**Background**

A consumer brand wants a small camera quadcopter for beginners, made under contract and sold under its own name. Buyers carry it on walks and holidays, fly it outdoors and film with it. It must fold for the bag. The brand has no repair shops, so owners deal with worn or broken blades themselves. Expected sales are 100,000 a year.

**Goals**

- Take-off mass in the 235 g class with battery, and never 250 g, where stricter flying rules begin.
- 15 minutes of hover on one battery.
- Full thrust of 1.2 N a rotor, about twice the weight.
- Folds by hand, without tools, to fit a bag pocket of 145 x 105 x 60 mm. The arms must stay put in flight.
- 1080p video. The pilot tilts the camera from level to straight down, also while the aircraft stands on flat ground.
- Holds its position by satellite and, low down, by sight of the ground. It flies home if the link is lost.
- The battery is changed by hand. It charges outside the aircraft from a plain 5 V supply and shows its charge.
- The owner can replace a blade with a small screwdriver.

**Constraints**

- Control comes from the brand's existing 2.4 GHz hand controller. Video goes to a phone over Wi-Fi.
- The charging inlet is USB Type-C.
- Dry weather, in air up to 40 °C, including minutes on the ground with the video running.
- Cost aim: 40 US dollars ex works with one battery, without the controller.

The designer's answer:

**What 235 grams and 15 minutes ask for**

The weight is 0.235 x 9.81 = 2.3 N, so each rotor carries 0.58 N in hover. Four times 1.2 N is 4.8 N, or 2.1 times the weight.

Rotor size decides the flight time. With rotors 107 mm across, I estimate 37 W in hover. Fifteen minutes then take 9.3 Wh. Two 1,600 mAh cells in series hold 1.6 x 7.4 = 11.8 Wh, so 78% is used. Rotors of 76 mm would make a smaller aircraft, but induced power rises as the diameter falls. Hover would need about 50 W, and the same charge would last about 11 minutes.

A single cell would need no step-up charger. At full thrust, though, the motors take 4 x 3.6 A x 7 V = 101 W, which is 27 A from 3.7 V. A five-way battery connector at 8 A a way can give each pole two ways at most, or 16 A. Two cells need 13.6 A.

**Four arms that stack**

The motors stand on a 200 mm diagonal, 164 mm apart across and 115 mm fore and aft. Neighbouring blade tips pass 8 mm apart. Open, the rotors cover 271 x 222 mm, so fixed arms are out.

Arms that tip over on slanted hinges would each need their own angled seat. I turn all four about upright axes, so every hinge uses the same cam, spring and sleeve. The rear arms sit on ledges 19.6 mm lower than the front ones. Folded, the rear motors lie beside the belly, partly under the front shoulders, and their blades pass under the front arms. The rear hubs reach 26.8 mm, and the front arms' undersides are at 31.5 mm. Over the stowed blades and legs the package is about 128 x 93 x 51 mm. The price is an order of folding: rear arms first, because the front legs pass only then.

**A hinge that clicks and stays square**

Each arm turns on a collared steel sleeve, 3.4 mm across, pressed into a ledge of the lower body and located in the top shell. A spring pushes a keyed acetal cam onto two teeth of the ledge, so the arm clicks into both end positions. The spring has 0.8 mm wire and a rate near 8.5 N/mm. Pressed in by 2.7 mm, it gives 23 N. Turning the arm out of its teeth takes about 0.12 N m, twelve times the motor's reaction of 0.01 N m.

The same spring holds the arm square against the collar: 23 N x 3.6 mm = 83 N mm. About the collar's edge, full thrust lifts with 1.2 N x 62 mm = 74 N mm, less the weight of arm and motor. The margin is thin. Beyond it, the arm tilts within the play of its journal.

The arms are glass-filled nylon channels, open below. At the root of a rear arm, two side walls of 1.1 x 6.9 mm alone have a section modulus of 17 mm³, so thrust causes about 4.5 MPa. Stiffness and knocks set the section. A cover closes each arm and is clamped by the motor's screws. The front cover is moulded in one with the leg.

**Rotors and motors**

Direct-drive outrunners of 3,200 rpm a volt give 3 mN m an ampere.

| | Needed at the shaft | Current and voltage | Motor's limit |
|---|---|---|---|
| Hover | 4.8 mN m, 10,500 rpm | 1.8 A, 4.4 V | 2.4 A rated |
| Full thrust | 10 mN m, 15,000 rpm | 3.6 A, 7 V | 3.6 A peak |

Full thrust therefore uses all of the motor's peak current and nearly all of the battery's voltage. The 1.5 mm shaft runs in two ball bearings.

The blades are hinged, so they stow along the arms and give way when they hit something. One shoulder screw holds each. They are plain nylon, no thinner than 0.45 mm so that the mould fills.

**One tilt axis above flat ground**

A three-axis gimbal would steady the picture best, but it adds two more driven axes, and neither the cost aim nor the mass allows them. I use one servo for tilt and hold the mount in four silicone dampers. The horizon leans when the aircraft does. Even if the whole 12 g of camera and mount hung at the lens face, the torque would be 0.012 x 9.81 x 18 = 2.1 mN m, against 10 rated.

The tilt axis is 19.8 mm above the floor and the camera's face sweeps a radius of 18.9 mm. It clears flat ground by 0.9 mm at every angle. Legs under the front motors give this height and a wide stance, and they fold away with the arms. Two rubber feet carry the tail.

**A battery that one hand pulls out**

The pack slides in from the tail, and its cap completes the tail's surface. A sprung tongue under it catches in the belly. A finger lifts it with about 8 N and draws the pack out by the same ribs. Foam pads press the pack into a V of rails, so it doesn't rattle.

The charger lives in the pack with the USB inlet, four charge lamps and the button. It steps 5 V up to 8.4 V and balances the cells. The case is welded, since owners shouldn't open it.

**Heat, radio and leads**

The motor drivers lose about 2 W. Gap pads lead this into an aluminium saddle over the battery tunnel, in air that enters behind the camera and leaves under the flanks. I expect a rise of 25 K. The video module's 1.5 W go into fins that stand out of the belly, with perhaps 35 K on the ground. That asks 20 W/m²K of their 21 cm², about twice what still air gives, so a heat sum must show where the rest goes, or the fins must grow. In air at 40 °C even 35 K means bare metal at 75 °C, which can burn the hand that picks the aircraft up, so a grille moulded on the belly keeps fingers off the fins. A bar 1 mm thick lies 0.4 mm under every fin, and the slots between the bars are 1.6 mm wide. A bar that is pressed in meets its fin and still covers it. The grille slows the air, so the rise has to be measured with it in place, on the fins and on the bars. The roof stays closed.

Video uses 5 GHz, clear of the 2.4 GHz controller. The satellite receiver sits under the roof, ahead of the main board, on foil-faced tape, and a small camera in the belly watches the ground.

Three leads from each motor run through the hollow arm and rise through its root about 4 mm from the pivot. Folding moves them only some 7 mm there, which a slack loop takes up. They are soldered to the main board. The camera's leads pass through a hollow trunnion.

**Making 100,000 a year**

At this volume moulds pay for themselves, so the structural plastics are injection moulded: PC-ABS shells about 1.2 mm thick, ABS for deck and camera, TPE for feet. This asks for draft, and for seam steps that lean 3 degrees where the mould halves shut on each other. The dampers are compression moulded. The hinge sleeves are cold headed and tapped, the saddle is stamped, and the fins are sawn from an extrusion. Motors, servo, cells, cameras, radio and satellite modules are bought.

**Assembly and service**

The lower body takes feet, video module, lamps and windows, then the camera on its dampers. Each arm follows, complete with motor: cam, spring, arm, sleeve, and a screw from below. Then come the deck, main board, soldered leads and satellite module. Six screws from below close the top shell. Blades and battery go on last, and these are what the owner replaces.

**Check against the brief**

- Mass: 235 g in the model, against a limit of 250 g. The new motors and pack board called for below, and the spread of parts, must fit in the 15 g between.
- Hover: 15 minutes by calculation, to be tested.
- Thrust of 1.2 N a rotor: met only with a well-charged pack. It needs 7 V at the motor drivers, so it is missed late in the flight. The motors need a winding with more rpm a volt and a higher peak current, to be worked out from the pack's voltage under load after 15 minutes of hover. That draws more current, so the drivers, the cells' 15 A fuses and the connector's 16 A must be checked with it.
- Folded size: met, 128 x 93 x 51 mm in a pocket of 145 x 105 x 60 mm, without tools.
- Arms staying put: against folding, met by calculation, 0.12 N m to 0.01. Staying square at full thrust isn't shown: a spring 0.3 mm short loses 9 N mm, the whole thin margin before the arm's weight is counted. Its preload must rise, or a sum must set its tolerance.
- 1080p and tilt from level to straight down: met in the air. On a flat floor 0.9 mm is left by calculation, and the sag of dampers and rubber feet takes some of it, so this is to be tested. In grass the camera will touch. The legs and rear feet must grow if the test fails or the brand counts grass as flat ground; the bag's height leaves 9 mm.
- Position hold and return home: the sensors are there; the firmware is to be tested.
- Battery change and charge display: met, by one latch and four lamps. USB Type-C charging: the inlet is there, but the charger's heat in 40 °C air is still to be worked out, as such cells are usually charged only up to 45 °C.
- Blade replacement: met, one cross-head screw each.
- Controller and phone: separate bands are provided; the links are to be tested.
- Air at 40 °C: missed until the pack's board is changed. The video module's cooling still needs its heat sum or larger fins, and the rest is to be tested. The weakest place is the pack's board, where lasting full thrust could take chips past their 125 °C limit. So close to lithium cells that is a fire risk: the board needs protection transistors of lower resistance, chosen by a heat sum for full thrust on a low pack and then tested, and they may take more board area. The model below still lacks these transistors and the new motors, and it can't be released until it has both.
- Cost: not costed, so the aim of 40 dollars is open until the parts list is priced. The single tilt axis, the shared hinge parts, moulded structure and stock modules serve it.

design.py (build123d, millimetres) builds the pieces and their assembly, and ends with product, the parts list, where each made piece names the folder of its shop programs. Part 1 of 3:

FILE: design.py
"""Folding GPS camera quadcopter, 235 g class. The nose points to -y, the aircraft's left is +x."""

import functools
import math

from build123d import *


WALL, SHELL_WALL = 1.0, 1.2
DRAFT = 1.0
PLAY = 0.2  # between mouldings that slide
LEAD_IN = 0.3
GATE_ROOM = 0.4  # a flat or pocket so deep leaves room for the stub of a gate
SHUT_OFF = 3  # the seam's steps and the arms' notches lean so, for a mould's halves to shut on each other
SEAM_GAP = 0.15  # round the battery cap, the button and the windows

# Body: heights of the stepped seam, and where it steps
SEAM_NOSE, SEAM_WAIST, SEAM_SKIRT = 39.3, 25.3, 19.7
STEP_WAIST, STEP_SKIRT, STEP_TAIL = -12.7, 10.6, 35
ROOF_Y, ROOF_Z, ROOF_ALONG, ROOF_ACROSS = -18.5, 47.6, 400, 210  # crest and radii
SHOULDER_Z, CHIN_Z, BELLY_Z = 30, 28, 6.5
TAIL_Y, TAIL_PLAN_R, TAIL_TOP_R, TAIL_LOW_R = 44.9, 72, 20, 31

# Top shell, from the nose round to the tail: corners of the rim, of the hump's foot and of its brow; width and height of the edge
TOP_ROWS = [
    ((0, -77.9), None, (0, -77.6), 1, 0.3),
    ((10, -77.5), None, (10, -77.2), 1, 0.3),
    ((17.6, -76), None, (17.5, -75.7), 1, 0.3),
    ((21.4, -75), None, (21, -74.7), 1.1, 0.3),
    ((22.9, -71), None, (22.4, -70.8), 1.6, 0.5),
    ((26.2, -60), None, (25.6, -59.9), 2.4, 0.8),
    ((28.3, -45), None, (27.7, -44.9), 3, 1),
    ((29.2, -31), None, (28.6, -31), 3, 1),
    ((29.5, -26.2), None, (28.7, -26.5), 2.6, 1),
    ((26.8, -23.5), None, (26.2, -24), 1.8, 0.8),
    ((23.6, -20.3), None, (23, -20.8), 1.6, 0.8),
    ((21.1, -17.8), None, (20.4, -18.2), 1.8, 1),
    ((21, -12), None, (20, -12.1), 2.2, 1.6),
    ((20.8, 3), None, (18.9, 2.9), 2.3, 1.9),
    ((20.7, 9), None, (18.5, 8.9), 2.3, 1.9),
    ((24, 11.8), (20.3, 12.5), (18.2, 12.4), 2.3, 1.9),
    ((29.3, 15.5), (20.1, 16), (18, 15.9), 2.3, 1.9),
    ((32, 17.4), (19.9, 19), (17.8, 18.9), 2.3, 1.9),
    ((32, 21), (19.7, 22.5), (17.5, 22.3), 2.3, 1.9),
    ((32, 31), (19.2, 30), (16.9, 28.5), 2.2, 1.8),
    ((31.8, 34.3), (19, 34), (16.6, 31.5), 2.1, 1.7),
    ((29, 36.4), (18.8, 38), (16.4, 34.5), 2, 1.6),
    ((21.5, 41.5), (18.5, 42), (16, 38.2), 1.7, 1.3),
    ((15, 43.6), (14, 43.2), (11.5, 38.8), 1.6, 1),
    ((8, 44.7), (7.5, 44.3), (6, 39.3), 1.6, 1),
    ((0, 45.1), (0, 44.6), (0, 39.5), 1.6, 1),
]
# Lower body: corner of the rim where it differs from the top shell's, height of the chin's edge, corners of the fuselage's top, of its bilge and of the flat belly
LOW_ROWS = [
    (None, 35.6, (0, -45.3), (0, -40.4, 6.8), (0, -37.5)),
    (None, 35.6, (7, -45.3), (6, -40.4, 6.8), (5, -37.5)),
    (None, 34.9, (12, -45.3), (11, -40.4, 6.8), (9, -37.5)),
    (None, 33.5, (15.5, -45.2), (14, -40.3, 6.8), (11.5, -37.5)),
    (None, 32, (18.6, -45), (17.2, -40.1, 6.8), (14, -37.3)),
    (None, 29.8, (19.1, -40.5), (17.9, -37.2, 7), (14.3, -35)),
    (None, 28.4, (19.3, -35), (18.1, -34, 7.2), (14.5, -32.5)),
    (None, 28.2, (20.4, -32), (19.1, -31, 7.4), (14.7, -30)),
    (None, 28.2, (20.5, -27.5), (19.3, -27.5, 7.5), (14.8, -27)),
    (None, 28.2, (20.6, -24.5), (19.4, -24.5, 7.6), (14.8, -24)),
    (None, 28.2, (20.7, -21.5), (19.5, -21.5, 7.6), (14.8, -21)),
    (None, 28.2, None, (19.6, -18, 7.7), (14.8, -18)),
    (None, 28.2, None, (19.7, -12, 7.8), (14.8, -12)),
    (None, 28.2, None, (19.7, 3, 8.2), (14.5, 3)),
    ((20.7, 13), 28.2, None, (19.7, 13, 8.6), (14, 13)),
    ((20.7, 17.6), 28.2, None, (19.7, 18.2, 8.8), (14, 17)),
    ((25.5, 17.8), 28.2, None, (25, 18.4, 9.4), (14, 19.5)),
    ((31, 18.8), 28.2, None, (30.3, 19.4, 10), (14, 22)),
    ((32, 24), 28.2, None, (31.3, 24, 10), (14, 24.5)),
    (None, 28.2, None, (31, 29, 10), (14, 28)),
    (None, 28.2, None, (29.6, 31.5, 10), (14, 30.5)),
    (None, 28.2, None, (26.6, 33.4, 9.6), (13.8, 33)),
    (None, 28.2, None, (20, 37.4, 8.8), (13, 35.6)),
    (None, 28.2, None, (14, 39.3, 8), (10, 36.2)),
    (None, 28.2, None, (7.5, 40.3, 7.8), (5, 36.6)),
    (None, 28.2, None, (0, 40.7, 7.8), (0, 36.8)),
]
NOSE_ROWS = 12  # the rows ahead of the seam's first step


def lean(height, draft=DRAFT):
    return abs(height) * math.tan(math.radians(draft))


def mix(a, b, t):
    return tuple(p + (q - p) * t for p, q in zip(a, b))


def polar(r, angle, about=(0, 0)):
    return about[0] + r * math.cos(math.radians(angle)), about[1] + r * math.sin(math.radians(angle))


def inward(corners):
    """For each corner of an anticlockwise outline, the shift that moves both its sides in by 1."""
    shifts = []
    for before, here, after in zip(corners[-1:] + corners[:-1], corners, corners[1:] + corners[:1]):
        a, b = (Vector(q[1] - p[1], p[0] - q[0]).normalized() * -1 for p, q in ((before, here), (here, after)))
        shifts.append((a + b) / (1 + a.dot(b)))
    return shifts


def both_sides(half):
    return list(half) + [(-p[0], *p[1:]) for p in half[-2:0:-1]]


def inset(half, by):
    """A half outline with each corner moved in by its own amount."""
    return [(p[0] + s.X * d, p[1] + s.Y * d) for p, s, d in zip(half, inward(both_sides(half)), by)]


def skin(rings):
    """A smooth, symmetric solid inside a cage of half outlines, one above the other; the first and the last are level."""
    cage = [[Vector(p) for p in both_sides(ring)] for ring in rings]
    spans = [[((r[i - 1] + r[i]) / 2, r[i], (r[i] + r[(i + 1) % len(r)]) / 2) for i in range(len(r))] for r in cage]
    faces, last = [], len(cage) - 2
    for k in range(1, last + 1):
        for a, b, c in zip(*spans[k - 1:k + 2]):
            start = a if k == 1 else [(p + q) / 2 for p, q in zip(a, b)]
            end = c if k == last else [(p + q) / 2 for p, q in zip(b, c)]
            faces.append(Face.make_bezier_surface([list(start), list(b), list(end)]))
    faces += [Face(Wire([Edge.make_bezier(*s) for s in ring])) for ring in (spans[0], spans[-1])]
    return Solid(Shell(faces))


def roof_z(x, y):
    return ROOF_Z - (y - ROOF_Y) ** 2 / (2 * ROOF_ALONG) - x * x / (2 * ROOF_ACROSS)


@functools.cache
def top_body(depth=0.0):
    """The top shell's outer body, or what lies so deep under its surface."""
    rim = [r[0] for r in TOP_ROWS]
    seam = [SEAM_NOSE if i < NOSE_ROWS else SEAM_WAIST for i in range(len(rim))]
    wall = lambda z: inset(rim, [(z - s) * lean(1, 1.5) for s in seam])
    foot = [r[1] or p for r, p in zip(TOP_ROWS, wall(SHOULDER_Z + 1))]
    brow = [r[2] for r in TOP_ROWS]
    crest = [roof_z(*p) - r[4] for p, r in zip(inset(brow, [r[3] for r in TOP_ROWS]), TOP_ROWS)]
    knee = [z - (1.6 if i < 4 else 3.4) for i, z in enumerate(crest)]
    flank = [mix(f, b, 0.8) if s == SEAM_WAIST else wall(z)[i] for i, (f, b, s, z) in enumerate(zip(foot, brow, seam, knee))]
    level = lambda outline, z: [(*p, z) for p in outline]
    shelf = lambda z, t: [(*(mix(p, r[1], t) if r[1] else p), z) for p, r in zip(wall(z), TOP_ROWS)]
    roofed = lambda more, rise: [(*p, roof_z(*p) + rise) for p in inset(brow, [r[3] + more for r in TOP_ROWS])]
    rings = [
        level(wall(17), 17),
        level(wall(SHOULDER_Z - 3.4), SHOULDER_Z - 3.4),
        level(wall(SHOULDER_Z - 0.4), SHOULDER_Z - 0.4),
        shelf(SHOULDER_Z, 0.25),
        shelf(SHOULDER_Z + 0.5, 0.7),
        level(foot, SHOULDER_Z + 1),
        [(*(mix(f, k, 0.55) if s == SEAM_WAIST else w), 35.5) for f, k, s, w in zip(foot, flank, seam, wall(35.5))],
        [(*p, z) for p, z in zip(flank, knee)],
        [(*p, z) for p, z in zip(brow, crest)],
        roofed(0, -0.1),
        roofed(1.6, 0.2),
        level(inset(brow, [r[3] + 1.9 for r in TOP_ROWS]), ROOF_Z + 4),
    ]
    rings = [[(*q, p[2] - depth) for p, q in zip(ring, inset([p[:2] for p in ring], [depth] * len(ring)))] for ring in rings]
    with BuildPart() as roof:
        with BuildSketch(Plane.XZ.offset(-ROOF_Y)):
            with Locations((0, ROOF_Z - ROOF_ACROSS)):
                Circle(ROOF_ACROSS - depth)
            with Locations((0, ROOF_Z)):
                Rectangle(80, 80, mode=Mode.INTERSECT)
        revolve(axis=Axis((0, ROOF_Y, ROOF_Z - ROOF_ALONG), (1, 0, 0)), revolution_arc=24)
    return skin(rings) & roof.part.solid().rotate(Axis((0, ROOF_Y, ROOF_Z - ROOF_ALONG), (1, 0, 0)), -12)


@functools.cache
def low_body(depth=0.0):
    """The lower body's outer body, or what lies so deep under its surface."""
    rim = [low[0] or top[0] for low, top in zip(LOW_ROWS, TOP_ROWS)]
    seam = [SEAM_NOSE if i < NOSE_ROWS else SEAM_WAIST for i in range(len(rim))]
    wall = lambda z: inset(rim, [(s - z) * lean(1, 1.5) for s in seam])
    chin = [r[1] for r in LOW_ROWS]
    keel = [r[2] or p for r, p in zip(LOW_ROWS, wall(CHIN_Z - 0.4))]
    bilge, belly = [r[3] for r in LOW_ROWS], [r[4] for r in LOW_ROWS]
    level = lambda outline, z: [(*p, z) for p in outline]
    edge = [wall(z)[i] for i, z in enumerate(chin)]
    tray = lambda t, drop: [(*mix(e, k, t), z + (CHIN_Z - z) * t - drop) if r[2] else (*wall(z - drop)[i], z - drop) for i, (e, k, z, r) in enumerate(zip(edge, keel, chin, LOW_ROWS))]
    under = [(*(mix(e, k, min(3.5 / math.dist(e, k), 0.4)) if r[2] else e), z - 0.2 - (z - CHIN_Z) * 0.16) for e, k, z, r in zip(edge, keel, chin, LOW_ROWS)]
    side = [mix(k, b[:2], 0.1) if r[2] else p for k, b, r, p in zip(keel, bilge, LOW_ROWS, wall(22))]
    rings = [
        level(wall(42), 42),
        [(*wall(z)[i], z) for i, z in enumerate(min(z + 4.5, 38.6) for z in chin)],
        [(*p, z) for p, z in zip(edge, chin)],
        under,
        tray(0.85, 0.3),
        level(keel, CHIN_Z - 0.4),
        [(*p, 24.5 if r[2] else 22) for p, r in zip(side, LOW_ROWS)],
        [(*mix(p, b[:2], 0.62), b[2] + 5) for p, b in zip(side, bilge)],
        bilge,
        level(belly, BELLY_Z),
        level(inset(belly, [1] * len(belly)), BELLY_Z),
    ]
    return skin([[(*q, p[2] + depth) for p, q in zip(ring, inset([p[:2] for p in ring], [depth] * len(ring)))] for ring in rings])


def outline(corners, r=0):
    """A face through anticlockwise corners (x, y) or (x, y, radius)."""
    edges, ends = [], []
    for before, here, after in zip(corners[-1:] + corners[:-1], corners, corners[1:] + corners[:1]):
        p, radius = Vector(here[:2]), here[2] if len(here) > 2 else r
        a, b = (Vector(before[:2]) - p).normalized(), (Vector(after[:2]) - p).normalized()
        half = math.radians(a.get_angle(b)) / 2
        ends.append((p + a * radius / math.tan(half), p + b * radius / math.tan(half)))
        if radius:
            edges.append(Edge.make_three_point_arc(ends[-1][0], p + (a + b).normalized() * radius * (1 / math.sin(half) - 1), ends[-1][1]))
        edges.append(None)
    lines = iter(Edge.make_line(a[1], b[0]) for a, b in zip(ends, ends[1:] + ends[:1]))
    return Face(Wire([e or next(lines) for e in edges]))


def shrunk(corners, by):
    return [(p[0] + s.X * by, p[1] + s.Y * by, *p[2:]) for p, s in zip(corners, inward(corners))]


def prism(corners, z0, z1, r=0, draft=DRAFT, on=Plane.XY):
    """An outline at z0, drawn to z1 and narrowing on the way."""
    if not draft:
        return Solid.extrude(on.offset(z0) * outline(corners, r), on.z_dir * (z1 - z0))
    far = shrunk(corners, math.copysign(lean(z1 - z0, abs(draft)), draft))
    return Solid.make_loft([(on.offset(z) * outline(c, r)).outer_wire() for c, z in ((corners, z0), (far, z1))], ruled=True)


def symmetric(corners):
    """A whole outline from its left corners, listed upward."""
    return list(corners) + [(-p[0], *p[1:]) for p in corners[::-1]]


def oblong(x0, x1, y0, y1):
    (x0, x1), (y0, y1) = sorted((x0, x1)), sorted((y0, y1))
    return [(x0, y0), (x1, y0), (x1, y1), (x0, y1)]


def slab(x0, x1, y0, y1, z0, z1, r=0, draft=DRAFT, on=Plane.XY):
    return prism(oblong(x0, x1, y0, y1), z0, z1, r, draft, on)


def box(x0, x1, y0, y1, z0, z1):
    return slab(x0, x1, y0, y1, z0, z1, draft=0)


def peg(d, z0, z1, at=(0, 0), draft=DRAFT, on=Plane.XY):
    """A round boss, pin or hole, d across at z0 and narrowing toward z1."""
    plane = Plane(on.from_local_coords((*at, z0)), x_dir=on.x_dir, z_dir=on.z_dir * math.copysign(1, z1 - z0))
    if not draft:
        return Solid.make_cylinder(d / 2, abs(z1 - z0), plane)
    return Solid.make_cone(d / 2, d / 2 - math.copysign(lean(z1 - z0, abs(draft)), draft), abs(z1 - z0), plane)


def lead_in(d, z, way, at=(0, 0)):
    """The chamfer at the mouth of a hole that runs up (1) or down (-1) from z."""
    return peg(d + 2 * LEAD_IN, z, z + way * 2 * LEAD_IN, at, 45)


def pair(*solids):
    return [*solids, *(s.mirror(Plane.YZ) for s in solids)]


FRONT = Plane.XZ  # outlines in x and z; its depth runs toward the nose, so depth = -y
SIDE = Plane.YZ  # outlines in y and z; its depth is x


def under_seam(shift=0.0):
    """All that lies below the seam between the two shells."""
    skirt, waist = lean(SEAM_WAIST - SEAM_SKIRT, SHUT_OFF) / 2, lean(SEAM_NOSE - SEAM_WAIST, SHUT_OFF) / 2
    steps = [(-120, -30), (90, -30), (90, SEAM_WAIST), (STEP_TAIL + skirt, SEAM_WAIST), (STEP_TAIL - skirt, SEAM_SKIRT), (STEP_SKIRT + skirt, SEAM_SKIRT),
             (STEP_SKIRT - skirt, SEAM_WAIST), (STEP_WAIST + waist, SEAM_WAIST), (STEP_WAIST - waist, SEAM_NOSE), (-120, SEAM_NOSE)]
    return prism(shrunk(steps, shift), -70, 70, draft=0, on=SIDE)


# Folding arms. Each is drawn about its pivot, x along the arm, z = 0 on the ledge that carries it.
SLOT_H, DRUM_R, DRUM_BORE_R, BEAM_WALL = 8, 6, 4.5, 1.1
ARM_LOW, DRUM_TOP, DRUM_CEILING = 0.2, 7.7, 6.5
REACH, POD_R, POD_BORE_R, POD_DEPTH, POD_BLEND = 65.4, 8.8, 7.8, 2.2, 2.5
ARMS = {  # the left ones; "way" is the side, in y, on which the face flush with the drum lies
    "front": dict(pivot=(23, -28.6), ledge=31.3, angle=-22, fold=110, way=-1, motor=(REACH, -4.6), seat=5.3, pod_low=ARM_LOW, neck=52, inner=2, inner_r=1.9,
                  rows=[(0, 2, 5.9, DRUM_TOP, 0), (13.5, 1.85, 5.88, DRUM_TOP, 2.6), (17.5, 1.8, 5.85, 9.9, 2.6), (49, 1.4, 5.7, 9.7, 0), (53.5, 1.35, 5.7, 7.35, 0), (62, 1.3, 5.7, 7.35, 0)]),
    "rear": dict(pivot=(25, 25), ledge=11.7, angle=27, fold=-115, way=1, motor=(REACH, 3), seat=1.5, pod_low=-1.8, neck=54.5, inner=3.4, inner_r=1.1,
                 rows=[(0, 3.4, 5.9, DRUM_TOP, 0), (10, 3.3, 5.8, DRUM_TOP, 0), (11.5, 3.25, 5.75, 7.1, 0), (52, 2.4, 5.2, 6.9, 0), (56, 2.35, 5.15, 3.55, 0), (62, 2.3, 5.1, 3.55, 0)]),
}  # rows: x, inner face, flush face, top, skew of the step
CHANNEL_START, COVER_START, COVER_SCREW_X, COVER_SCREW_Y = 7.6, 8.2, 20, 2.3
COVER_SCREW_SEAT, COVER_PAD_TOP = 1.45, 2.3  # the head lies below the surface
CHANNEL_END, LEAD_SLOT_W, LEAD_SLOT_Y, MOUTH_Y = 54, 2.8, 0.85, {"front": 3.1, "rear": 2.3}  # the leads pass a slot at each end of the channel
LEAD_HOLE_R, LEAD_HOLE_ANGLE, LEAD_SLOT_TOP = (3.8, 4.85), 11, 5.8  # the leads rise through the drum's ceiling, outside the spring
SMALL_SCREW = (1.4, 4)
LEG_ANGLE, LEG_SEAM, LEG_TIP_H = -30, 1.6, 4.8
PLUG_GRIP, BARB = 0.12, 0.25  # rubber plugs stand so much proud of their holes, a side, and their barbs so much more
LEG_HOLLOW, LEG_LEDGE, LEG_RIB_Y, LEG_RIB_TOP = (2.2, 2), (0.3, 1.5), 3.45, 4  # half width at top and end; width and height of the ledge for the tip
LEG_TOP, LEG_END, LEG_SOLE = (7.4, 13.3, 4.9), (7.9, 12.5, 3.8), (8.2, 12.2, 3.4)  # inner and outer face from the motor's axis, half width

# Hinge: the arm turns on a collared steel sleeve, which is pressed and screwed into the ledge and located in the top shell
# A spring presses a keyed cam onto two teeth of the ledge, so the arm clicks into both ends: 0.12 N m to fold.
# It also holds the drum square against the collar: 23 N on a radius of 3.6 is 83 N mm, against 67 from full thrust.
SLEEVE_D, SLEEVE_LOW, SLEEVE_HIGH, SLEEVE_TAP, SLEEVE_DRILL = 3.4, -1.8, 12.2, 5, (1.6, 6.2)
COLLAR_D, COLLAR_H = 7.2, 1.1
SLEEVE_PRESS = 0.03  # by which the ledge's bore is tight
SOCKET_PLAY, CRUSH, CRUSH_RIB_D = 0.16, 0.06, 0.6  # four crush ribs in each of the top shell's sockets take up the play round the sleeve
JOURNAL_D, JOURNAL_PLAY, JOURNAL_LOW = 5.1, 0.1, 2.1  # the arm's tube round the sleeve
SEAT_D, SEAT_H = 5.2, 1.9  # the ledge's boss, which centres the cam
SOCKET_D, SOCKET_LOW = 5.6, DRUM_TOP + COLLAR_H + 0.1  # the top shell's boss
CAM_R, CAM_LOW, CAM_TOP, CAM_GROOVES = 4.35, 0.1, 1.5, 120
TOOTH_R, TOOTH_END, TOOTH_H, TOOTH_TOP, TOOTH_FLANK = 3.6, 4.2, 0.6, 1, 40  # crest and flank hold at the radius TOOTH_R
CAM_SHORT = 3  # degrees by which the open stop comes before the groove seats, so the arm is pressed against it
CAM_RISE = TOOTH_R * math.tan(math.radians(CAM_SHORT)) * math.tan(math.radians(TOOTH_FLANK))
KEY_W, KEY_R, KEYWAY_TOP = 1.6, 5, 2.6
SPRING_D, SPRING_WIRE, SPRING_COILS, SPRING_FREE = 7, 0.8, 2, 7.5
CAM_RIM_R, CAM_RIM_TOP = (SPRING_D + PLAY) / 2, 2.9  # a rim round the spring bridges the cam's grooves, and stays under the leads when it lifts
PIVOT_SCREW, PIVOT_HEAD = (2, 4), (5, 0.8)

# Motor: 1303 outrunner, nine slots and twelve magnets; z = 0 is its mounting face
BELL_R, BELL_LOW, BELL_TOP = 8, 2.7, 8.6
MOTOR_BOLT_R, MOTOR_BOLTS, MOTOR_SCREW = 4.5, (0, 120, 240), (1.6, 4)
MOTOR_WELL_D, MOTOR_TOWER_D = 3.9, 5.6  # DIN 974 counterbore for the M1.6 screws, and the boss round it
SHAFT_D, MOTOR_BEARING = 1.5, (4, 2)

# Blade; z = 0 is the top of the bell
BLADE_PIVOT_R, HUB_D, HUB_H, HUB_WELL_H = 4.5, 5.8, 4.95, 1.15
HUB_STEP, HUB_NECK_D = 3.2, 5.1  # above the blade's root the hub steps in to a neck round the screw's head
HUB_PLAY = 0.05  # under the hub and round the screw's shoulder: a resting tip droops 1.3 mm, and a rear one stays 1 above its arm
BLADE_SCREW_D, BLADE_SCREW_L, SHOULDER_D, BLADE_HEAD_D = 1.6, 1.3, 2.6, 3.7
SHOULDER_L = HUB_H - HUB_WELL_H + PLAY  # a damp hub still swings freely under the head
BLADE_ROWS = [  # station, leading edge (y, z), trailing edge (y, z), thickness
    (0.5, -2.2, 2.9, 2.2, 2.6, 1.4), (4, -3.4, 3.6, 3.3, 2.4, 1.3), (8, -4.5, 4.7, 5.3, 1.5, 1.1), (12, -5, 5.2, 6.8, 0.6, 0.95), (17, -5, 4.8, 7.7, 0.1, 0.8), (23, -4.8, 3.9, 7.9, -0.2, 0.7),
    (30, -4.4, 2.8, 7.4, -0.3, 0.6), (37, -3.8, 1.8, 6.2, -0.4, 0.55), (43, -3.1, 1, 4.5, -0.4, 0.5), (47, -2.5, 0.5, 3, -0.4, 0.47), (49, -2.2, 0.3, 2.1, -0.4, 0.45),
]
BLADE_RAKE = 8  # the tip is cut straight, and slants back to its trailing corner
BLADE_SWING = (-132, 126.5)  # from straight out, until it meets the other blade's hub
BLADE_CAMBER = 0.045  # as a share of the chord
BLADE_EDGE = 0.45  # tip and trailing edge are the thinnest that plain nylon fills
AIRFOIL = [(0, 0, 0), (0, 0, 1.4), (0.35, 1.75, 1.25), (0.75, 1.1, 0.8)]  # control points from the round nose back: shares of chord, camber and thickness


def arm_place(end, side):
    """Where an arm lies in the aircraft; side is 1 for the left."""
    arm = ARMS[end]
    return Pos(side * arm["pivot"][0], arm["pivot"][1], arm["ledge"]) * Rot(Z=arm["angle"] if side > 0 else 180 - arm["angle"])


def handed(part, side):
    return part if side > 0 else part.mirror(Plane.XZ)


def beam(end, depth=0.0, low=ARM_LOW, start=0.0):
    """An arm's beam, or the channel so deep inside it."""
    arm, wires = ARMS[end], []
    for x, inner, flush, top, skew in arm["rows"]:
        wall = depth * BEAM_WALL / WALL
        y0, y1 = sorted((-arm["way"] * (inner - wall), arm["way"] * (flush - wall)))
        top, radii = top - wall, [max(r - wall, 0.4) for r in (1.1, arm["inner_r"])][::arm["way"]]
        foot, head = lean(ARM_LOW - low, 1.5), lean(top - ARM_LOW, 1.5)
        turn = math.atan2(skew, (y1 - y0) / 2 + depth)
        u = lambda y: (y - (y0 + y1) / 2) / math.cos(turn)
        plane = Plane(((x or start) + skew - depth * 0.4 * (x > 40) + depth * 0.3 * (5 < x < 40), (y0 + y1) / 2, 0), x_dir=(math.sin(turn), math.cos(turn), 0), z_dir=(math.cos(turn), -math.sin(turn), 0))
        wires.append((plane * outline([(u(y0 - foot), low), (u(y1 + foot), low), (u(y1 - head), top, radii[0]), (u(y0 + head), top, radii[1])])).outer_wire())
    return Solid.make_loft(wires, ruled=True)


def pod(end):
    """The motor's pod, with the neck that blends it into the beam."""
    arm = ARMS[end]
    _, inner, flush, *_ = arm["rows"][-1]
    with BuildPart() as part:
        with BuildSketch(Plane.XY.offset(ARM_LOW)) as plan:
            with Locations(arm["motor"]):
                Circle(POD_R + 0.05)
            with Locations((arm["neck"], arm["way"] * (flush - inner) / 2)):
                Rectangle(REACH - arm["neck"], inner + flush - 0.3, align=(Align.MIN, Align.CENTER))
            fillet(plan.vertices().filter_by(lambda v: arm["neck"] + 1 < v.X < REACH), POD_BLEND)
        extrude(amount=arm["seat"] + POD_DEPTH - ARM_LOW, taper=DRAFT)
    return part.part


def pod_ramp():
    """Leads a rear beam's underside down to its pod."""
    arm = ARMS["rear"]
    _, inner, flush, *_ = arm["rows"][-1]
    x0, x1, low = CHANNEL_END + 0.2, REACH - POD_R + 1, arm["pod_low"] + 0.1
    wedge = prism([(x0, ARM_LOW), (x1, low), (x1 + 2, low), (x1 + 2, ARM_LOW)], -10, 10, draft=0, on=FRONT)
    return wedge & slab(x0 - 1, x1 + 3, 0.1 - inner, flush - 0.1, ARM_LOW, low - 1)


def leg_plane(z=0.0):
    return Plane((*ARMS["front"]["motor"], z), x_dir=(*polar(1, LEG_ANGLE), 0), z_dir=(0, 0, 1))


def leg_loft(stations, depth=0.0):
    """Through (z, (inner, outer, half width)), on the leg's axis."""
    return Solid.make_loft([(leg_plane(z) * outline(oblong(a + depth, b - depth, depth - w, w - depth), max(1.3 - depth, 0.4))).outer_wire() for z, (a, b, w) in stations], ruled=True)


def motor_bolts(end):
    return [polar(MOTOR_BOLT_R, a, ARMS[end]["motor"]) for a in MOTOR_BOLTS]


def cover_screw_at(end):
    return COVER_SCREW_X, ARMS[end]["way"] * COVER_SCREW_Y


def arm_room(end, depth=WALL):
    """The hollow of an arm, open downward: drum, channel and the space under the motor."""
    arm, less = ARMS[end], depth - WALL
    floor = arm["seat"] - depth
    slot = [arm["way"] * (LEAD_SLOT_Y + s * (LEAD_SLOT_W / 2 - less)) for s in (1, -1)]
    mouth = [arm["way"] * (MOUTH_Y[end] + s * (LEAD_SLOT_W / 2 - less)) for s in (1, -1)]
    rooms = [beam(end, depth, -4, CHANNEL_START + less) & slab(0, CHANNEL_END - less, -10, 10, -5, 12), slab(CHANNEL_END - 2, 62, *mouth, -4, arm["rows"][-1][3] - BEAM_WALL - less - 0.05, draft=0.5), peg(2 * (DRUM_BORE_R - less) + 0.1, -1, DRUM_CEILING - less, draft=0.5), peg(2 * (POD_BORE_R - less), -4, floor, arm["motor"], 0.5),
             slab(3, CHANNEL_START + 1, *slot, -2, LEAD_SLOT_TOP - less, draft=0.5)]
    if end == "front":
        rooms.append(prism([(6.5, -3.6 + less), (12.2 - less, -3.6 + less), (12.2 - less, 3.6 - less), (6.5, 3.6 - less)], -1, floor - 0.1, 0.4, on=leg_plane()))
    return rooms


def keyways():
    """Two grooves in the drum's wall for the cam's keys, with a lead-in."""
    w, z = KEY_W / 2 + 0.05, ARM_LOW + LEAD_IN
    section = symmetric([(w + 2 * LEAD_IN, z - 2 * LEAD_IN), (w, z), (w, KEYWAY_TOP)])
    return prism(section, -DRUM_R, DRUM_R, draft=0, on=FRONT) & peg(2 * KEY_R + 0.2, -1, SLOT_H, draft=0)


def leg_notch():
    return prism(oblong(5, 15, -LEG_TOP[2] - 0.15, LEG_TOP[2] + 0.15), -2, LEG_SEAM, on=leg_plane())


@functools.cache
def left_arm(end):
    arm = ARMS[end]
    motor, seat, pod_top = arm["motor"], arm["seat"], arm["seat"] + POD_DEPTH
    with BuildPart() as part:
        add([peg(2 * DRUM_R, ARM_LOW, DRUM_TOP), beam(end), pod(end)])
        if end == "front":
            # the block on which the leg stands, sloping down from the pod
            a, b, w = LEG_TOP
            slope = prism([(4, -3), (b + 1, -3), (b + 1, pod_top - 2), (POD_R - 0.6, pod_top - 0.1), (4, pod_top - 0.1)], -7, 7, draft=0, on=Plane(leg_plane().origin, x_dir=leg_plane().x_dir, z_dir=-leg_plane().y_dir))
            add(leg_loft([(LEG_SEAM, (5, b, w)), (pod_top, (5, b - 0.1, w - 0.1))]) & slope)
            add(leg_notch(), mode=Mode.SUBTRACT)
        else:
            add([peg(2 * POD_R + 0.1, ARM_LOW, arm["pod_low"], motor, 0.5), pod_ramp()])
        add(arm_room(end) + [lead_in(2 * DRUM_BORE_R, ARM_LOW, 1), keyways()], mode=Mode.SUBTRACT)
        add(peg(2 * POD_BORE_R, pod_top + 0.5, seat, motor), mode=Mode.SUBTRACT)
        # the journal, and the boss for the cover's screw
        add(peg(JOURNAL_D, JOURNAL_LOW, DRUM_CEILING + 0.3, draft=-0.5))
        x, y = cover_screw_at(end)
        add([s & beam(end, WALL / 2) for s in (peg(3.2, COVER_PAD_TOP, 12, (x, y), -0.5), slab(x - 0.4, x + 0.4, y, arm["way"] * DRUM_R, COVER_PAD_TOP + PLAY, 12, draft=-0.5))])
        lead_hole = slab(*LEAD_HOLE_R, 0.1 - LEAD_SLOT_W / 2, LEAD_SLOT_W / 2 - 0.1, LEAD_SLOT_TOP - 0.5, SLOT_H, 0.5, 0).rotate(Axis.Z, arm["way"] * LEAD_HOLE_ANGLE)
        holes = [peg(SLEEVE_D + JOURNAL_PLAY, 0, SLOT_H, draft=0), lead_in(SLEEVE_D + JOURNAL_PLAY, DRUM_TOP, -1), lead_hole,
                 peg(1.15, COVER_PAD_TOP - 0.5, COVER_SCREW_SEAT + SMALL_SCREW[1] + 0.5, cover_screw_at(end), 0.5), peg(3.6, seat - 2, seat + 1, motor, 0), *(peg(1.9, seat - 2, seat + 1, at, 0) for at in motor_bolts(end))]
        add(holes, mode=Mode.SUBTRACT)
    return part.part


def make_front_arm_left():
    return handed(left_arm("front"), 1)


def make_front_arm_right():
    return handed(left_arm("front"), -1)


def make_rear_arm_left():
    return handed(left_arm("rear"), 1)


def make_rear_arm_right():
    return handed(left_arm("rear"), -1)


def cover_strip(end, x1, z0, z1):
    """The part of a cover that lies between the channel's walls."""
    arm = ARMS[end]
    (_, inner0, flush0, *_), (x_end, inner1, flush1, *_) = arm["rows"][0], arm["rows"][-1]
    edge = lambda x, a, b, s: (x, s * arm["way"] * (a + (b - a) * x / x_end - BEAM_WALL - 0.12))
    corners = [edge(COVER_START, inner0, inner1, -1), edge(CHANNEL_END - 0.3, inner0, inner1, -1), edge(CHANNEL_END - 0.3, flush0, flush1, 1), edge(COVER_START, flush0, flush1, 1)]
    tongue = box(COVER_START, x1, *(arm["way"] * (MOUTH_Y[end] + s * (LEAD_SLOT_W / 2 - 0.15)) for s in (1, -1)), z0, z1)
    return prism(corners[::arm["way"]], z0, z1, draft=0) + tongue


def motor_screw_seat(end):
    return ARMS[end]["seat"] - 2 * WALL


def leg_hollow(grow=0.0):
    """The inside of a leg, which narrows to a ledge for the barb of the tip."""
    end_z, (ledge_w, ledge_h) = LEG_TIP_H - ARMS["front"]["ledge"], LEG_LEDGE
    top, end = ((a + WALL - grow, b - WALL + grow, w + grow) for (a, b, _), w in zip((LEG_TOP, LEG_END), LEG_HOLLOW))
    section = lambda z, a, b, w: (leg_plane(z) * outline(oblong(a, b, -w, w), 0.4)).outer_wire()
    mouth = prism(oblong(end[0] + 0.02, end[1] - 0.02, ledge_w - end[2], end[2] - ledge_w), end_z + ledge_h + 0.1, end_z - 0.5 * (not grow), 0.4, 0.5, leg_plane())
    return [Solid.make_loft([section(end_z + ledge_h, *end), section(LEG_SEAM + 0.5, *top)], ruled=True), mouth]


@functools.cache
def left_cover(end):
    """Closes an arm from below, and is held by the motor's screws; the front one carries the leg."""
    arm = ARMS[end]
    motor, floor = arm["motor"], arm["seat"] - WALL
    low = ARM_LOW if end == "front" else arm["pod_low"] - 1.1
    with BuildPart() as part:
        if end == "front":
            add([cover_strip(end, 61, low, low + WALL), peg(2 * POD_BORE_R - 0.4, low, low + WALL, motor, 0)])
            end_z = LEG_TIP_H - arm["ledge"]
            add(leg_loft([(end_z, LEG_END), (LEG_SEAM, LEG_TOP)]))
            # two ribs rise from the leg into the arm's block, and tie the leg to the towers of the motor's screws
            add(prism(oblong(5, 8.6, 0.5 - LEG_TOP[2], LEG_TOP[2] - 0.5), low, low + WALL, draft=0, on=leg_plane()))
            add([prism(oblong(x, LEG_TOP[1] - 1.4, s * (LEG_HOLLOW[0] + 0.05), s * LEG_RIB_Y), low + 0.5, LEG_RIB_TOP, 0.3, 0.5, leg_plane()) for x, s in ((3, 1), (-1.5, -1))])
            add(prism(oblong(6.2, LEG_TOP[0] + WALL - 0.05, -LEG_RIB_Y + 0.5, LEG_RIB_Y - 0.5), low + 0.5, LEG_RIB_TOP - 0.1, 0, 0.5, leg_plane()))
            add(leg_hollow(), mode=Mode.SUBTRACT)
        else:
            with BuildSketch(Plane.XZ) as rim:
                add(outline([(0, low), (POD_R, low, 0.4), (POD_R + 0.05, arm["pod_low"]), (0, arm["pod_low"])]))
            add(Solid.revolve(rim.sketch.face(), 360, Axis.Z).moved(Pos(*motor)))
            riser = peg(2 * POD_R - 0.1, low + 0.5, ARM_LOW + WALL, motor, 0) - peg(2 * POD_BORE_R - 0.2, low, ARM_LOW + 2 * WALL, motor, 0)
            add([riser & cover_strip(end, REACH, low, ARM_LOW + 2 * WALL), cover_strip(end, REACH - 3, ARM_LOW, ARM_LOW + WALL) - peg(2 * POD_R - 1, low, 3, motor, 0)])
            add((pod_ramp() & cover_strip(end, REACH, low, ARM_LOW)) - peg(2 * POD_R - 1, low, 3, motor, 0))
        add([peg(MOTOR_TOWER_D, low + 0.5, floor, at) for at in motor_bolts(end)])
        add([peg(MOTOR_WELL_D, low - 0.1, motor_screw_seat(end), at) for at in motor_bolts(end)] + [peg(1.9, low, floor + 1, at, 0) for at in motor_bolts(end)], mode=Mode.SUBTRACT)
        add(peg(4.6, ARM_LOW + 0.5, COVER_PAD_TOP, cover_screw_at(end)) & cover_strip(end, CHANNEL_END, ARM_LOW, COVER_PAD_TOP))
        add([peg(3, ARM_LOW - 0.5, COVER_SCREW_SEAT, cover_screw_at(end)), peg(1.6, ARM_LOW, COVER_PAD_TOP + 1, cover_screw_at(end), 0)], mode=Mode.SUBTRACT)
    return part.part


def make_leg_left():
    return handed(left_cover("front"), 1)


def make_leg_right():
    return handed(left_cover("front"), -1)


def make_rear_arm_cover_left():
    return handed(left_cover("rear"), 1)


def make_rear_arm_cover_right():
    return handed(left_cover("rear"), -1)


def make_leg_tip():
    """Rubber tip with a barbed plug that is pushed into the leg; z = 0 is the floor, x points away from the motor."""
    (a, b, w), (c, d, v) = LEG_END, LEG_SOLE
    with BuildPart() as part:
        for z, (x0, x1, half) in ((0, (c, d, v)), (LEG_TIP_H, (a, b, w))):
            with BuildSketch(Plane.XY.offset(z)):
                with Locations(((x0 + x1) / 2, 0)):
                    RectangleRounded(x1 - x0, 2 * half, 1.3)
        loft(ruled=True)
        fillet(part.edges().group_by(Axis.Z)[0], 0.6)
        # the plug
        neck, ledge = LEG_HOLLOW[1] - LEG_LEDGE[0] + PLUG_GRIP, LEG_TIP_H + LEG_LEDGE[1] + 0.1
        plug = [(neck, LEG_TIP_H), (neck, ledge), (neck + BARB, ledge), (neck + BARB, ledge + 0.4), (neck - LEAD_IN, ledge + 1.4)]
        add(prism(symmetric(plug), a + WALL + 0.05, b - WALL - 0.05, draft=0, on=SIDE))
    return part.part


def teeth(z, end, sink):
    """The detent's two teeth along x, standing on z. They widen with the radius, so their flanks bear all along."""
    crest, foot = TOOTH_TOP / 2, TOOTH_TOP / 2 + (TOOTH_H + sink) / math.tan(math.radians(TOOTH_FLANK))
    section = lambda r: (SIDE.offset(r) * outline(symmetric([(foot * r / TOOTH_R, z - sink), (crest * r / TOOTH_R, z + TOOTH_H)]))).outer_wire()
    tooth = Solid.make_loft([section(SEAT_D / 2 - 0.4), section(end)], ruled=True)
    return [tooth, tooth.rotate(Axis.Z, 180)]


def make_hinge_cam():
    """Two keys, a rim, and two pairs of grooves, one for the open and one for the folded arm; z = 0 is the ledge."""
    with BuildPart() as part:
        with BuildSketch(Plane.XY.offset(CAM_LOW)):
            Rectangle(2 * KEY_R, KEY_W)
            Circle(KEY_R, mode=Mode.INTERSECT)
            Circle(CAM_R)
            Circle(SEAT_D / 2 + 0.1, mode=Mode.SUBTRACT)
        extrude(amount=CAM_TOP - CAM_LOW)
        with BuildSketch(Plane.XY.offset(CAM_TOP)):
            Circle(CAM_R)
            Circle(CAM_RIM_R, mode=Mode.SUBTRACT)
        extrude(amount=CAM_RIM_TOP - CAM_TOP, taper=DRAFT / 2)
        fillet(part.edges().filter_by(GeomType.CIRCLE).filter_by(lambda e: abs(e.radius - CAM_RIM_R) < 0.005), 0.2)
        add([groove.rotate(Axis.Z, s * CAM_GROOVES / 2) for groove in teeth(0, KEY_R, 0.1) for s in (1, -1)], mode=Mode.SUBTRACT)
    return part.part


def ring(outer, bore, z0, z1):
    with BuildPart() as part:
        with BuildSketch(Plane.XY.offset(z0)):
            Circle(outer / 2)
            Circle(bore / 2, mode=Mode.SUBTRACT)
        extrude(amount=z1 - z0)
    return part.part


def make_hinge_spring():
    return ring(SPRING_D, SPRING_D - 2 * SPRING_WIRE, 0, DRUM_CEILING - CAM_TOP - CAM_RISE)


def sleeve_profile():
    """Radius and height, from the foot of the axis round to its top; z = 0 is the ledge."""
    r, collar, over = SLEEVE_D / 2, COLLAR_D / 2, DRUM_TOP + COLLAR_H
    return [(0, SLEEVE_LOW), (r - 0.2, SLEEVE_LOW), (r, SLEEVE_LOW + LEAD_IN), (r, DRUM_TOP), (collar, DRUM_TOP), (collar, over - 0.2), (collar - 0.2, over), (r, over),
            (r, SLEEVE_HIGH - 0.5), (r - LEAD_IN, SLEEVE_HIGH), (0, SLEEVE_HIGH)]


def make_pivot_sleeve():
    """The screw seats on its foot, so its length alone sets the arm's height."""
    with BuildPart() as part:
        with BuildSketch(Plane.XZ):
            add(outline(sleeve_profile()))
        revolve(axis=Axis.Z)
        add([peg(PIVOT_SCREW[0], SLEEVE_LOW, SLEEVE_LOW + SLEEVE_TAP, draft=0), peg(SLEEVE_DRILL[0], SLEEVE_LOW, SLEEVE_LOW + SLEEVE_DRILL[1], draft=0)], mode=Mode.SUBTRACT)
    return part.part


def blade_section(x, lead_y, lead_z, trail_y, trail_z, thick):
    """An airfoil; gives its upper and its lower line, from the leading edge back."""
    chord = trail_y - lead_y
    camber = BLADE_CAMBER * chord * min(x / 14, 1)
    slant = math.hypot(chord, lead_z - trail_z) / chord
    points = AIRFOIL + [(1, 0, BLADE_EDGE / thick)]
    line = lambda s: [Vector(x, lead_y + chord * t, lead_z + (trail_z - lead_z) * t + camber * c + s * slant * thick * f / 2) for t, c, f in points]
    return line(1), line(-1)


@functools.cache
def clockwise_blade():
    drum, neck, top, root_z = HUB_D / 2, HUB_NECK_D / 2, HUB_PLAY + HUB_H, BLADE_ROWS[0][2]
    tip_x, tip_y = BLADE_ROWS[-1][0] - 0.1, BLADE_ROWS[-1][3]
    wires = []
    for row in BLADE_ROWS:
        upper, lower = blade_section(*row)
        wires.append(Wire([Edge.make_bezier(*upper), Edge.make_line(upper[-1], lower[-1]), Edge.make_bezier(*lower[::-1])]))
    with BuildPart() as part:
        with BuildSketch(Plane.XZ):
            add(outline([(0, HUB_PLAY), (drum - lean(root_z), HUB_PLAY), (drum, root_z), (drum - lean(HUB_STEP - root_z), HUB_STEP), (neck + lean(top - HUB_STEP), HUB_STEP), (neck, top, 0.3), (0, top)]))
        revolve(axis=Axis.Z)
        add(Solid.make_loft(wires))
        split(bisect_by=Plane((tip_x, tip_y, 0), z_dir=(*polar(1, -BLADE_RAKE), 0)), keep=Keep.BOTTOM)
        with Locations((0, 0, top)):
            CounterBoreHole(SHOULDER_D / 2 + HUB_PLAY, BLADE_HEAD_D / 2 + 0.1, HUB_WELL_H)
    return part.part


def make_blade_a():
    return handed(clockwise_blade(), 1)


def make_blade_b():
    return handed(clockwise_blade(), -1)


def cross_recess(top, size):
    return [slab(-a, a, -b, b, top + 0.1, top - size * 0.55, draft=0) for a, b in ((size / 2, size / 7), (size / 7, size / 2))]


def make_blade_screw():
    """Shoulder screw; z = 0 is the end of the shoulder, which bears on the bell. It leaves the blade free, and ends within the bell's top, clear of the windings."""
    under, top = SHOULDER_L, HUB_PLAY + HUB_H
    with BuildPart() as part:
        with BuildSketch(Plane.XZ):
            add(outline([(0, -BLADE_SCREW_L), (BLADE_SCREW_D / 2, -BLADE_SCREW_L), (BLADE_SCREW_D / 2, 0), (SHOULDER_D / 2, 0), (SHOULDER_D / 2, under), (BLADE_HEAD_D / 2, under), (BLADE_HEAD_D / 2, top, 0.3), (0, top)]))
        revolve(axis=Axis.Z)
        add(cross_recess(top, 1.7), mode=Mode.SUBTRACT)
    return part.part


def pan_screw(d, length, pointed=True, wafer=None):
    head, high = wafer or ((1.9 * d, 0.83 * d) if pointed else (2 * d, 0.81 * d))
    tip = [(0.1 * d, -length), (d / 2, 0.8 * d - length)] if pointed else [(0.38 * d, -length), (d / 2, 0.12 * d - length)]
    with BuildPart() as part:
        with BuildSketch(Plane.XZ):
            add(outline([(0, -length), *tip, (d / 2, 0), (head / 2, 0), (head / 2, high, 0.45 * high), (0, high)]))
        revolve(axis=Axis.Z)
        add(cross_recess(high, (0.65 if wafer else 0.95) * d), mode=Mode.SUBTRACT)
    return part.part


def make_motor_base():
    """Mounting plate and bearing tube, with a notch for the leads at -x."""
    with BuildPart() as part:
        Cylinder(POD_BORE_R - 0.2, 2.2, align=(Align.CENTER, Align.CENTER, Align.MIN))
        Cylinder(2.6, 6.3, align=(Align.CENTER, Align.CENTER, Align.MIN))
        add([peg(MOTOR_BEARING[0], -1, 7, draft=0), box(-9, -3.4, -3.4, 3.4, -1, 1.6) - peg(8, -2, 3, polar(6.3, 120), 0) - peg(8, -2, 3, polar(6.3, 240), 0), box(-9, -4.4, -2.8, 2.8, -1, 1.6)], mode=Mode.SUBTRACT)
        add([peg(MOTOR_SCREW[0], -1, 3, polar(MOTOR_BOLT_R, a), 0) for a in MOTOR_BOLTS], mode=Mode.SUBTRACT)
    return part.part


def make_motor_stator():
    """Nine wound teeth on a ring."""
    with BuildPart() as part:
        add(ring(6.4, 5.2, 3.3, 6.3))
        for k in range(9):
            add([Solid.make_loft([(SIDE.offset(r) * outline(oblong(-w, w, 2.6, 6.9), 0.8)).outer_wire() for r, w in ((3, 1), (5.7, 1.7))], ruled=True).rotate(Axis.Z, 40 * k), (ring(13, 11.2, 3.3, 6.3) & box(0, 7, -1.7, 1.7, 0, 9)).rotate(Axis.Z, 40 * k)])
    return part.part


def make_motor_bearing():
    return ring(MOTOR_BEARING[0], SHAFT_D, 0, MOTOR_BEARING[1])

def make_motor_bell():
    """Steel bell with four windows, twelve magnets, and the shaft with its clip."""
    with BuildPart() as part:
        with BuildSketch(Plane.XZ):
            add(outline([(0, -0.7), (1.4, -0.7), (1.4, -0.1), (SHAFT_D / 2 - 0.02, -0.1), (SHAFT_D / 2 - 0.02, 6.4), (1.6, 6.4), (1.6, 7), (BELL_R - 0.5, 7), (BELL_R - 0.5, BELL_LOW), (BELL_R, BELL_LOW), (BELL_R, BELL_TOP, 0.5),
                         (1.2, BELL_TOP), (SHAFT_D / 2, BELL_TOP - 0.4), (SHAFT_D / 2, BELL_TOP), (0, BELL_TOP)]))
        revolve(axis=Axis.Z)
        add([box(6.75, BELL_R - 0.4, -1.3, 1.3, 3.1, 6.6).rotate(Axis.Z, 30 * k) for k in range(12)])
        window = [(1.7, 0, 0.7), (6.7, -2.9, 0.9), (6.7, 2.9, 0.9)]
        add([prism(window, 6.8, BELL_TOP + 1, draft=0).rotate(Axis.Z, a) for a in (56, 124, 236, 304)], mode=Mode.SUBTRACT)
        add([peg(BLADE_SCREW_D, 6.8, BELL_TOP + 1, (s * BLADE_PIVOT_R, 0), 0) for s in (1, -1)], mode=Mode.SUBTRACT)
    return part.part


# Camera and its mount. Drawn about the tilt axis, with the lens toward -y.
TILT_Y, TILT_Z, TILT_DOWN = -57.7, 19.8, 15  # the face's edge sweeps a radius of 18.9, and so clears the floor at every angle
CAMERA_L, CAMERA_FACE, CAMERA_BACK = 18, (11, 6.4, 4.6), (11.4, 7.5, 3.6)  # half width, half height, corner
FACE_CHAMFER, FACEPLATE, LENS_D = 0.8, (9.7, 5.1, 3.3), 7.6
TRUNNION_D, TRUNNION_BORE, TRUNNION_END = 5.6, 3.6, 13.2
LIP_H, CAMERA_LIP_H, LIP_PLAY = 0.7, 1.5, 0.03  # lips locate the cheeks' covers and the camera's halves
CAMERA_SCREWS = [(7.3, 3.9), (7.3, -3.9)]  # x, z
SERVO_X, SERVO_Y, SERVO_H = (-8.6, 4.4), (-10.8, 5.2), 8.2
SERVO_RIBS, SERVO_RIB_T = (-5.6, 2), 1.4
MODULE_W, MODULE_Y = 8.5, (2 * WALL - CAMERA_L, SERVO_Y[0])
CHEEK_R, CHEEK_IN, CHEEK_OUT, CHEEK_SCREW_Y, CHEEK_SCREW_SEAT = 8, 11.7, 17.2, -5.2, 1.75
CHEEK_X = (CHEEK_IN + CHEEK_OUT) / 2
YOKE_BACK, YOKE_TOP, YOKE_LOW = 9.3, 5.6, -4.2
HORN_X, HORN_W, HORN_L = (-15.3, -13.6), 2.4, 6
DAMPER_D, DAMPER_L, NECK_D, NECK_L, BULB_PROUD, BULB_L = 2.8, 3.5, 1.7, 1.1, 0.4, 1.1
TAIL_D, TAIL_L = 0.9, 2.2  # by which a damper's barb is pulled through its hole
LOW_DAMPER, PIN_D, PIN_L = (13.9, -8.6), 1.2, 2.7  # y, z from the tilt axis; the plain pin at its outer end
LUG_X, LUG_T, LUG_R = 9, NECK_L + 0.15, 1.5  # outer face and thickness of the yoke's lugs, and radius of their ends
TAB = [(-41.3, 13), (-44.8, 12.7, 0.7), (-45.8, 11.4, 0.7), (-45, 7.9, 0.3), (-40.2, 9.4)]  # y, z of the tabs on the front wall, which carry the lower dampers
TAB_IN, TAB_T, TAB_SLANT = LUG_X + DAMPER_L, 1, 22  # inner face, thickness at the tip, and the angle at which a tab thickens toward the wall
SLIT_W, SLIT_ANGLE = 0.7, 45  # the pin is pushed up this slit, and snaps into its eye
DAMPER_SEAT_Z = TILT_Z + CHEEK_R - 0.1 + DAMPER_L


def camera_section(size, y, depth=0.0):
    w, h, r = size
    return FRONT.offset(-y) * outline(oblong(depth - w, w - depth, depth - h, h - depth), r - depth)


def camera_nose(depth=0.0, past=0.0):
    return Solid.make_loft([camera_section(CAMERA_BACK, past, depth).outer_wire(), camera_section(CAMERA_FACE, -CAMERA_L + 2 * depth, depth).outer_wire()], ruled=True)


def camera_tail(depth=0.0):
    w, h, r = CAMERA_BACK
    half = FRONT * outline([(depth - w, 0), (w - depth, 0), (w - depth - 0.3, h - depth, r - depth), (depth - w + 0.3, h - depth, r - depth)])
    return Solid.revolve(half, -180, Axis.X)


def trunnions(y0, y1):
    """The halves of both hollow trunnions that lie between y0 and y1, and their bores."""
    inside = CAMERA_BACK[0] - WALL / 2
    return [s & box(-20, 20, y0, y1, -9, 9) for s in pair(peg(TRUNNION_D, inside, TRUNNION_END, draft=0, on=SIDE))], pair(peg(TRUNNION_BORE, inside - 0.8, TRUNNION_END + 1, draft=0, on=SIDE))


def camera_lips():
    """On the servo's side, four lips of the back half reach inside the front half's wall, between its ribs."""
    w, h, r = CAMERA_BACK
    section = lambda depth, y0, y1, draft: prism(oblong(depth - w, w - depth, depth - h, h - depth), -y0, -y1, r - depth, draft, FRONT)
    band = section(WALL + LIP_PLAY, 0, -CAMERA_LIP_H, 4) + camera_tail(WALL / 2) - section(WALL + SERVO_RIB_T, -CAMERA_LIP_H - 0.1, h, 0.5)
    spans = [(-w, SERVO_RIBS[0] - SERVO_RIB_T / 2), (SERVO_RIBS[0] + SERVO_RIB_T / 2, SERVO_RIBS[1] - SERVO_RIB_T / 2)]
    return [band & slab(x0, x1, s * 3.3, s * 9, CAMERA_LIP_H + 0.1, -h, draft=-0.5, on=FRONT) for x0, x1 in spans for s in (1, -1)]


def make_camera_front():
    halves, bores = trunnions(-9, 0)
    with BuildPart() as part:
        add(camera_nose())
        chamfer(part.edges().group_by(Axis.Y)[0], FACE_CHAMFER)
        add([camera_nose(WALL, 0.01), prism(oblong(-FACEPLATE[0] - 0.1, FACEPLATE[0] + 0.1, -FACEPLATE[1] - 0.1, FACEPLATE[1] + 0.1), CAMERA_L + 0.5, CAMERA_L - WALL, FACEPLATE[2] + 0.1, 0, FRONT)], mode=Mode.SUBTRACT)
        # bosses, and the ribs that hold the servo and the camera module
        inside = [peg(3.2, CAMERA_L - 1.5, 0, at, 0.5, FRONT) for at in CAMERA_SCREWS]
        inside += [slab(x - SERVO_RIB_T / 2, x + SERVO_RIB_T / 2, s * (SERVO_H / 2 + 0.02), s * 8, CAMERA_L - 1.5, 0.5, draft=0.5, on=FRONT) for x in SERVO_RIBS for s in (1, -1)]
        inside += [slab(s * (MODULE_W / 2 + 0.05), s * (MODULE_W / 2 + 1.4), -2, 2, CAMERA_L - 1.5, 2.2 - SERVO_Y[0], draft=0.5, on=FRONT) for s in (1, -1)]
        inside += [slab(6.5, 8.1, s * 4.5, s * 8, CAMERA_L - 1.5, 0.3, draft=0.5, on=FRONT) for s in (1, -1)]
        inside += [slab(SERVO_X[1] + 0.1, 6.6, s * 3, s * 4.3, CAMERA_L - 1.5, 3, draft=0.5, on=FRONT) for s in (1, -1)]
        add([s & camera_nose(WALL / 2) for s in inside] + halves)
        add([*bores, peg(LENS_D + 0.2, CAMERA_L - 3, CAMERA_L + 1, draft=0, on=FRONT), *(peg(1.15, -0.5, 5, at, 0.5, FRONT) for at in CAMERA_SCREWS)], mode=Mode.SUBTRACT)
    return part.part


def make_camera_back():
    halves, bores = trunnions(0, 9)
    with BuildPart() as part:
        add(camera_tail())
        add(camera_tail(WALL), mode=Mode.SUBTRACT)
        inside = [peg(5, -8, 0, at, 0.5, FRONT) for at in CAMERA_SCREWS] + [slab(-2.6, -1.4, -3, 3, -8, -SERVO_Y[1], draft=0.5, on=FRONT)]
        add([s & camera_tail(WALL / 2) for s in inside] + halves + camera_lips())
        add([*bores, *(peg(3.1, -9, -WALL, at, 0.5, FRONT) for at in CAMERA_SCREWS), *(peg(1.6, -2, 1, at, 0, FRONT) for at in CAMERA_SCREWS)], mode=Mode.SUBTRACT)
    return part.part


def make_faceplate():
    with BuildPart() as part:
        with BuildSketch():
            RectangleRounded(2 * FACEPLATE[0], 2 * FACEPLATE[1], FACEPLATE[2])
            Rectangle(2 * (FACEPLATE[0] - GATE_ROOM), 3 * FACEPLATE[1], mode=Mode.INTERSECT)  # flat ends, for the gate
            Circle(LENS_D / 2 + 0.05, mode=Mode.SUBTRACT)
        extrude(amount=WALL)
    return part.part


def make_camera_module():
    with BuildPart() as part:
        add([slab(-MODULE_W / 2, MODULE_W / 2, -MODULE_W / 2 + 0.15, MODULE_W / 2 - 0.15, -MODULE_Y[1], -MODULE_Y[0], 0.5, 0, FRONT), peg(LENS_D, -MODULE_Y[0], CAMERA_L - 0.1, draft=0, on=FRONT)])
        add([peg(5.4, CAMERA_L, CAMERA_L - 0.5, draft=45, on=FRONT), peg(3, CAMERA_L, CAMERA_L - 1.3, draft=0, on=FRONT)], mode=Mode.SUBTRACT)
    return part.part


def make_camera_lens():
    with BuildPart() as part:
        with BuildSketch(Plane.XY):
            add(outline([(0, -CAMERA_L + 1.3), (0, -CAMERA_L + 0.25), (1.5, -CAMERA_L + 0.6, 0), (1.5, -CAMERA_L + 1.3)]))
        revolve(axis=Axis.Y)
    return part.part


def make_servo_case():
    with BuildPart() as part:
        add(prism([(SERVO_Y[0], -SERVO_H / 2, 0.4), (SERVO_Y[1], -SERVO_H / 2, 1.5), (SERVO_Y[1], SERVO_H / 2, 1.5), (SERVO_Y[0], SERVO_H / 2, 0.4)], *SERVO_X, draft=0, on=SIDE))
        add(peg(6, SERVO_X[0], -CAMERA_BACK[0] + WALL + 0.2, draft=0, on=SIDE))
        add(peg(3.06, -15, SERVO_X[0] + 2, draft=0, on=SIDE), mode=Mode.SUBTRACT)
    return part.part


def make_servo_horn():
    """Output shaft and its horn, which points down."""
    with BuildPart() as part:
        add([peg(3, SERVO_X[0] + 1.9, HORN_X[0], draft=0, on=SIDE), prism(symmetric([(HORN_W / 2, -HORN_L, 0.8), (HORN_W / 2, 0, 0)]), *HORN_X, draft=0, on=SIDE)])
    return part.part


def half_cheek(far, depth=0.0):
    """The left cheek, a drum with a slightly domed face and a block behind it: the half between the seam and the block's face at far."""
    way, r, x0, x1 = math.copysign(1, far), CHEEK_R - depth, CHEEK_IN + depth, CHEEK_OUT - depth
    drum = Solid.revolve(outline([(x0 - 1, 0), (x1 + 0.25, 0), (x1 - 0.15, r, 0.7 - depth / 2), (x0 - 1, r)]), 180 * way, Axis.X)
    block = slab(x0 - 0.8, x1 - 0.25, 1, YOKE_BACK - depth, 0, far - way * depth, 0.6 - depth / 4, 0.6)
    return (drum + block) & slab(x0, 20, -10, 10, 0, way * 10, draft=0.6)


def cheek_holes():
    """The trunnion's bore, and the window through which the leads leave the left cheek; half in each piece."""
    return [peg(TRUNNION_D + 0.25, CHEEK_IN - 1, TRUNNION_END + 0.4, draft=0, on=SIDE), box(CHEEK_IN + 1.6, CHEEK_OUT - 1.9, YOKE_BACK - 2, YOKE_BACK + 1, -2, 2)]


def cheek_shell(far, side):
    """Half a cheek, with the seat for its screw; the lower right one has two ribs that take the servo's horn."""
    way = math.copysign(1, far)
    with BuildPart() as part:
        add(half_cheek(far))
        add(half_cheek(far, SHELL_WALL - 0.1), mode=Mode.SUBTRACT)
        inside = [slab(CHEEK_IN, CHEEK_OUT + 1, -CHEEK_R - 1, CHEEK_SCREW_Y + (2.5 if way > 0 else 1.7), 0, way * CHEEK_R, draft=-0.5)]
        inside += [slab(CHEEK_IN, CHEEK_OUT, s * (HORN_W / 2 + 0.02), y, -3.4, -CHEEK_R, draft=0) for s, y in ((1, HORN_W / 2 + 1.3), (-1, CHEEK_SCREW_Y)) if side < 0 and way < 0]
        add([s & half_cheek(far, WALL / 2) for s in inside])
        add(cheek_holes()[:1 + (side > 0)], mode=Mode.SUBTRACT)
    return part.part if side > 0 else part.part.mirror(Plane.YZ)


def cheek_lips(play=0.0):
    """The rebates in the left cover, or with play the yoke's lips: a spigot round the screw, and one in each corner of the block."""
    top, half = LIP_H + 0.1 * (not play), WALL / 2 + play
    x0, x1, y1, wall = CHEEK_IN, CHEEK_OUT - 0.25, YOKE_BACK, (SHELL_WALL - 0.15 if play else 2)
    corners = [box(x0 + half, x0 + wall, CHEEK_R / 2 + play, y1 - half, -0.2, top), box(x1 - wall, x1 - half, CHEEK_R - 1 + play, y1 - half, -0.2, top)]
    return [peg(3 - 2 * play, -0.2, top, (CHEEK_X, CHEEK_SCREW_Y), 0), *corners]


def lug_zone():
    """The thickness of the left lug, which takes a lower damper."""
    return slab(LUG_X - LUG_T, LUG_X, 0, 20, 0, -12, draft=0.5)
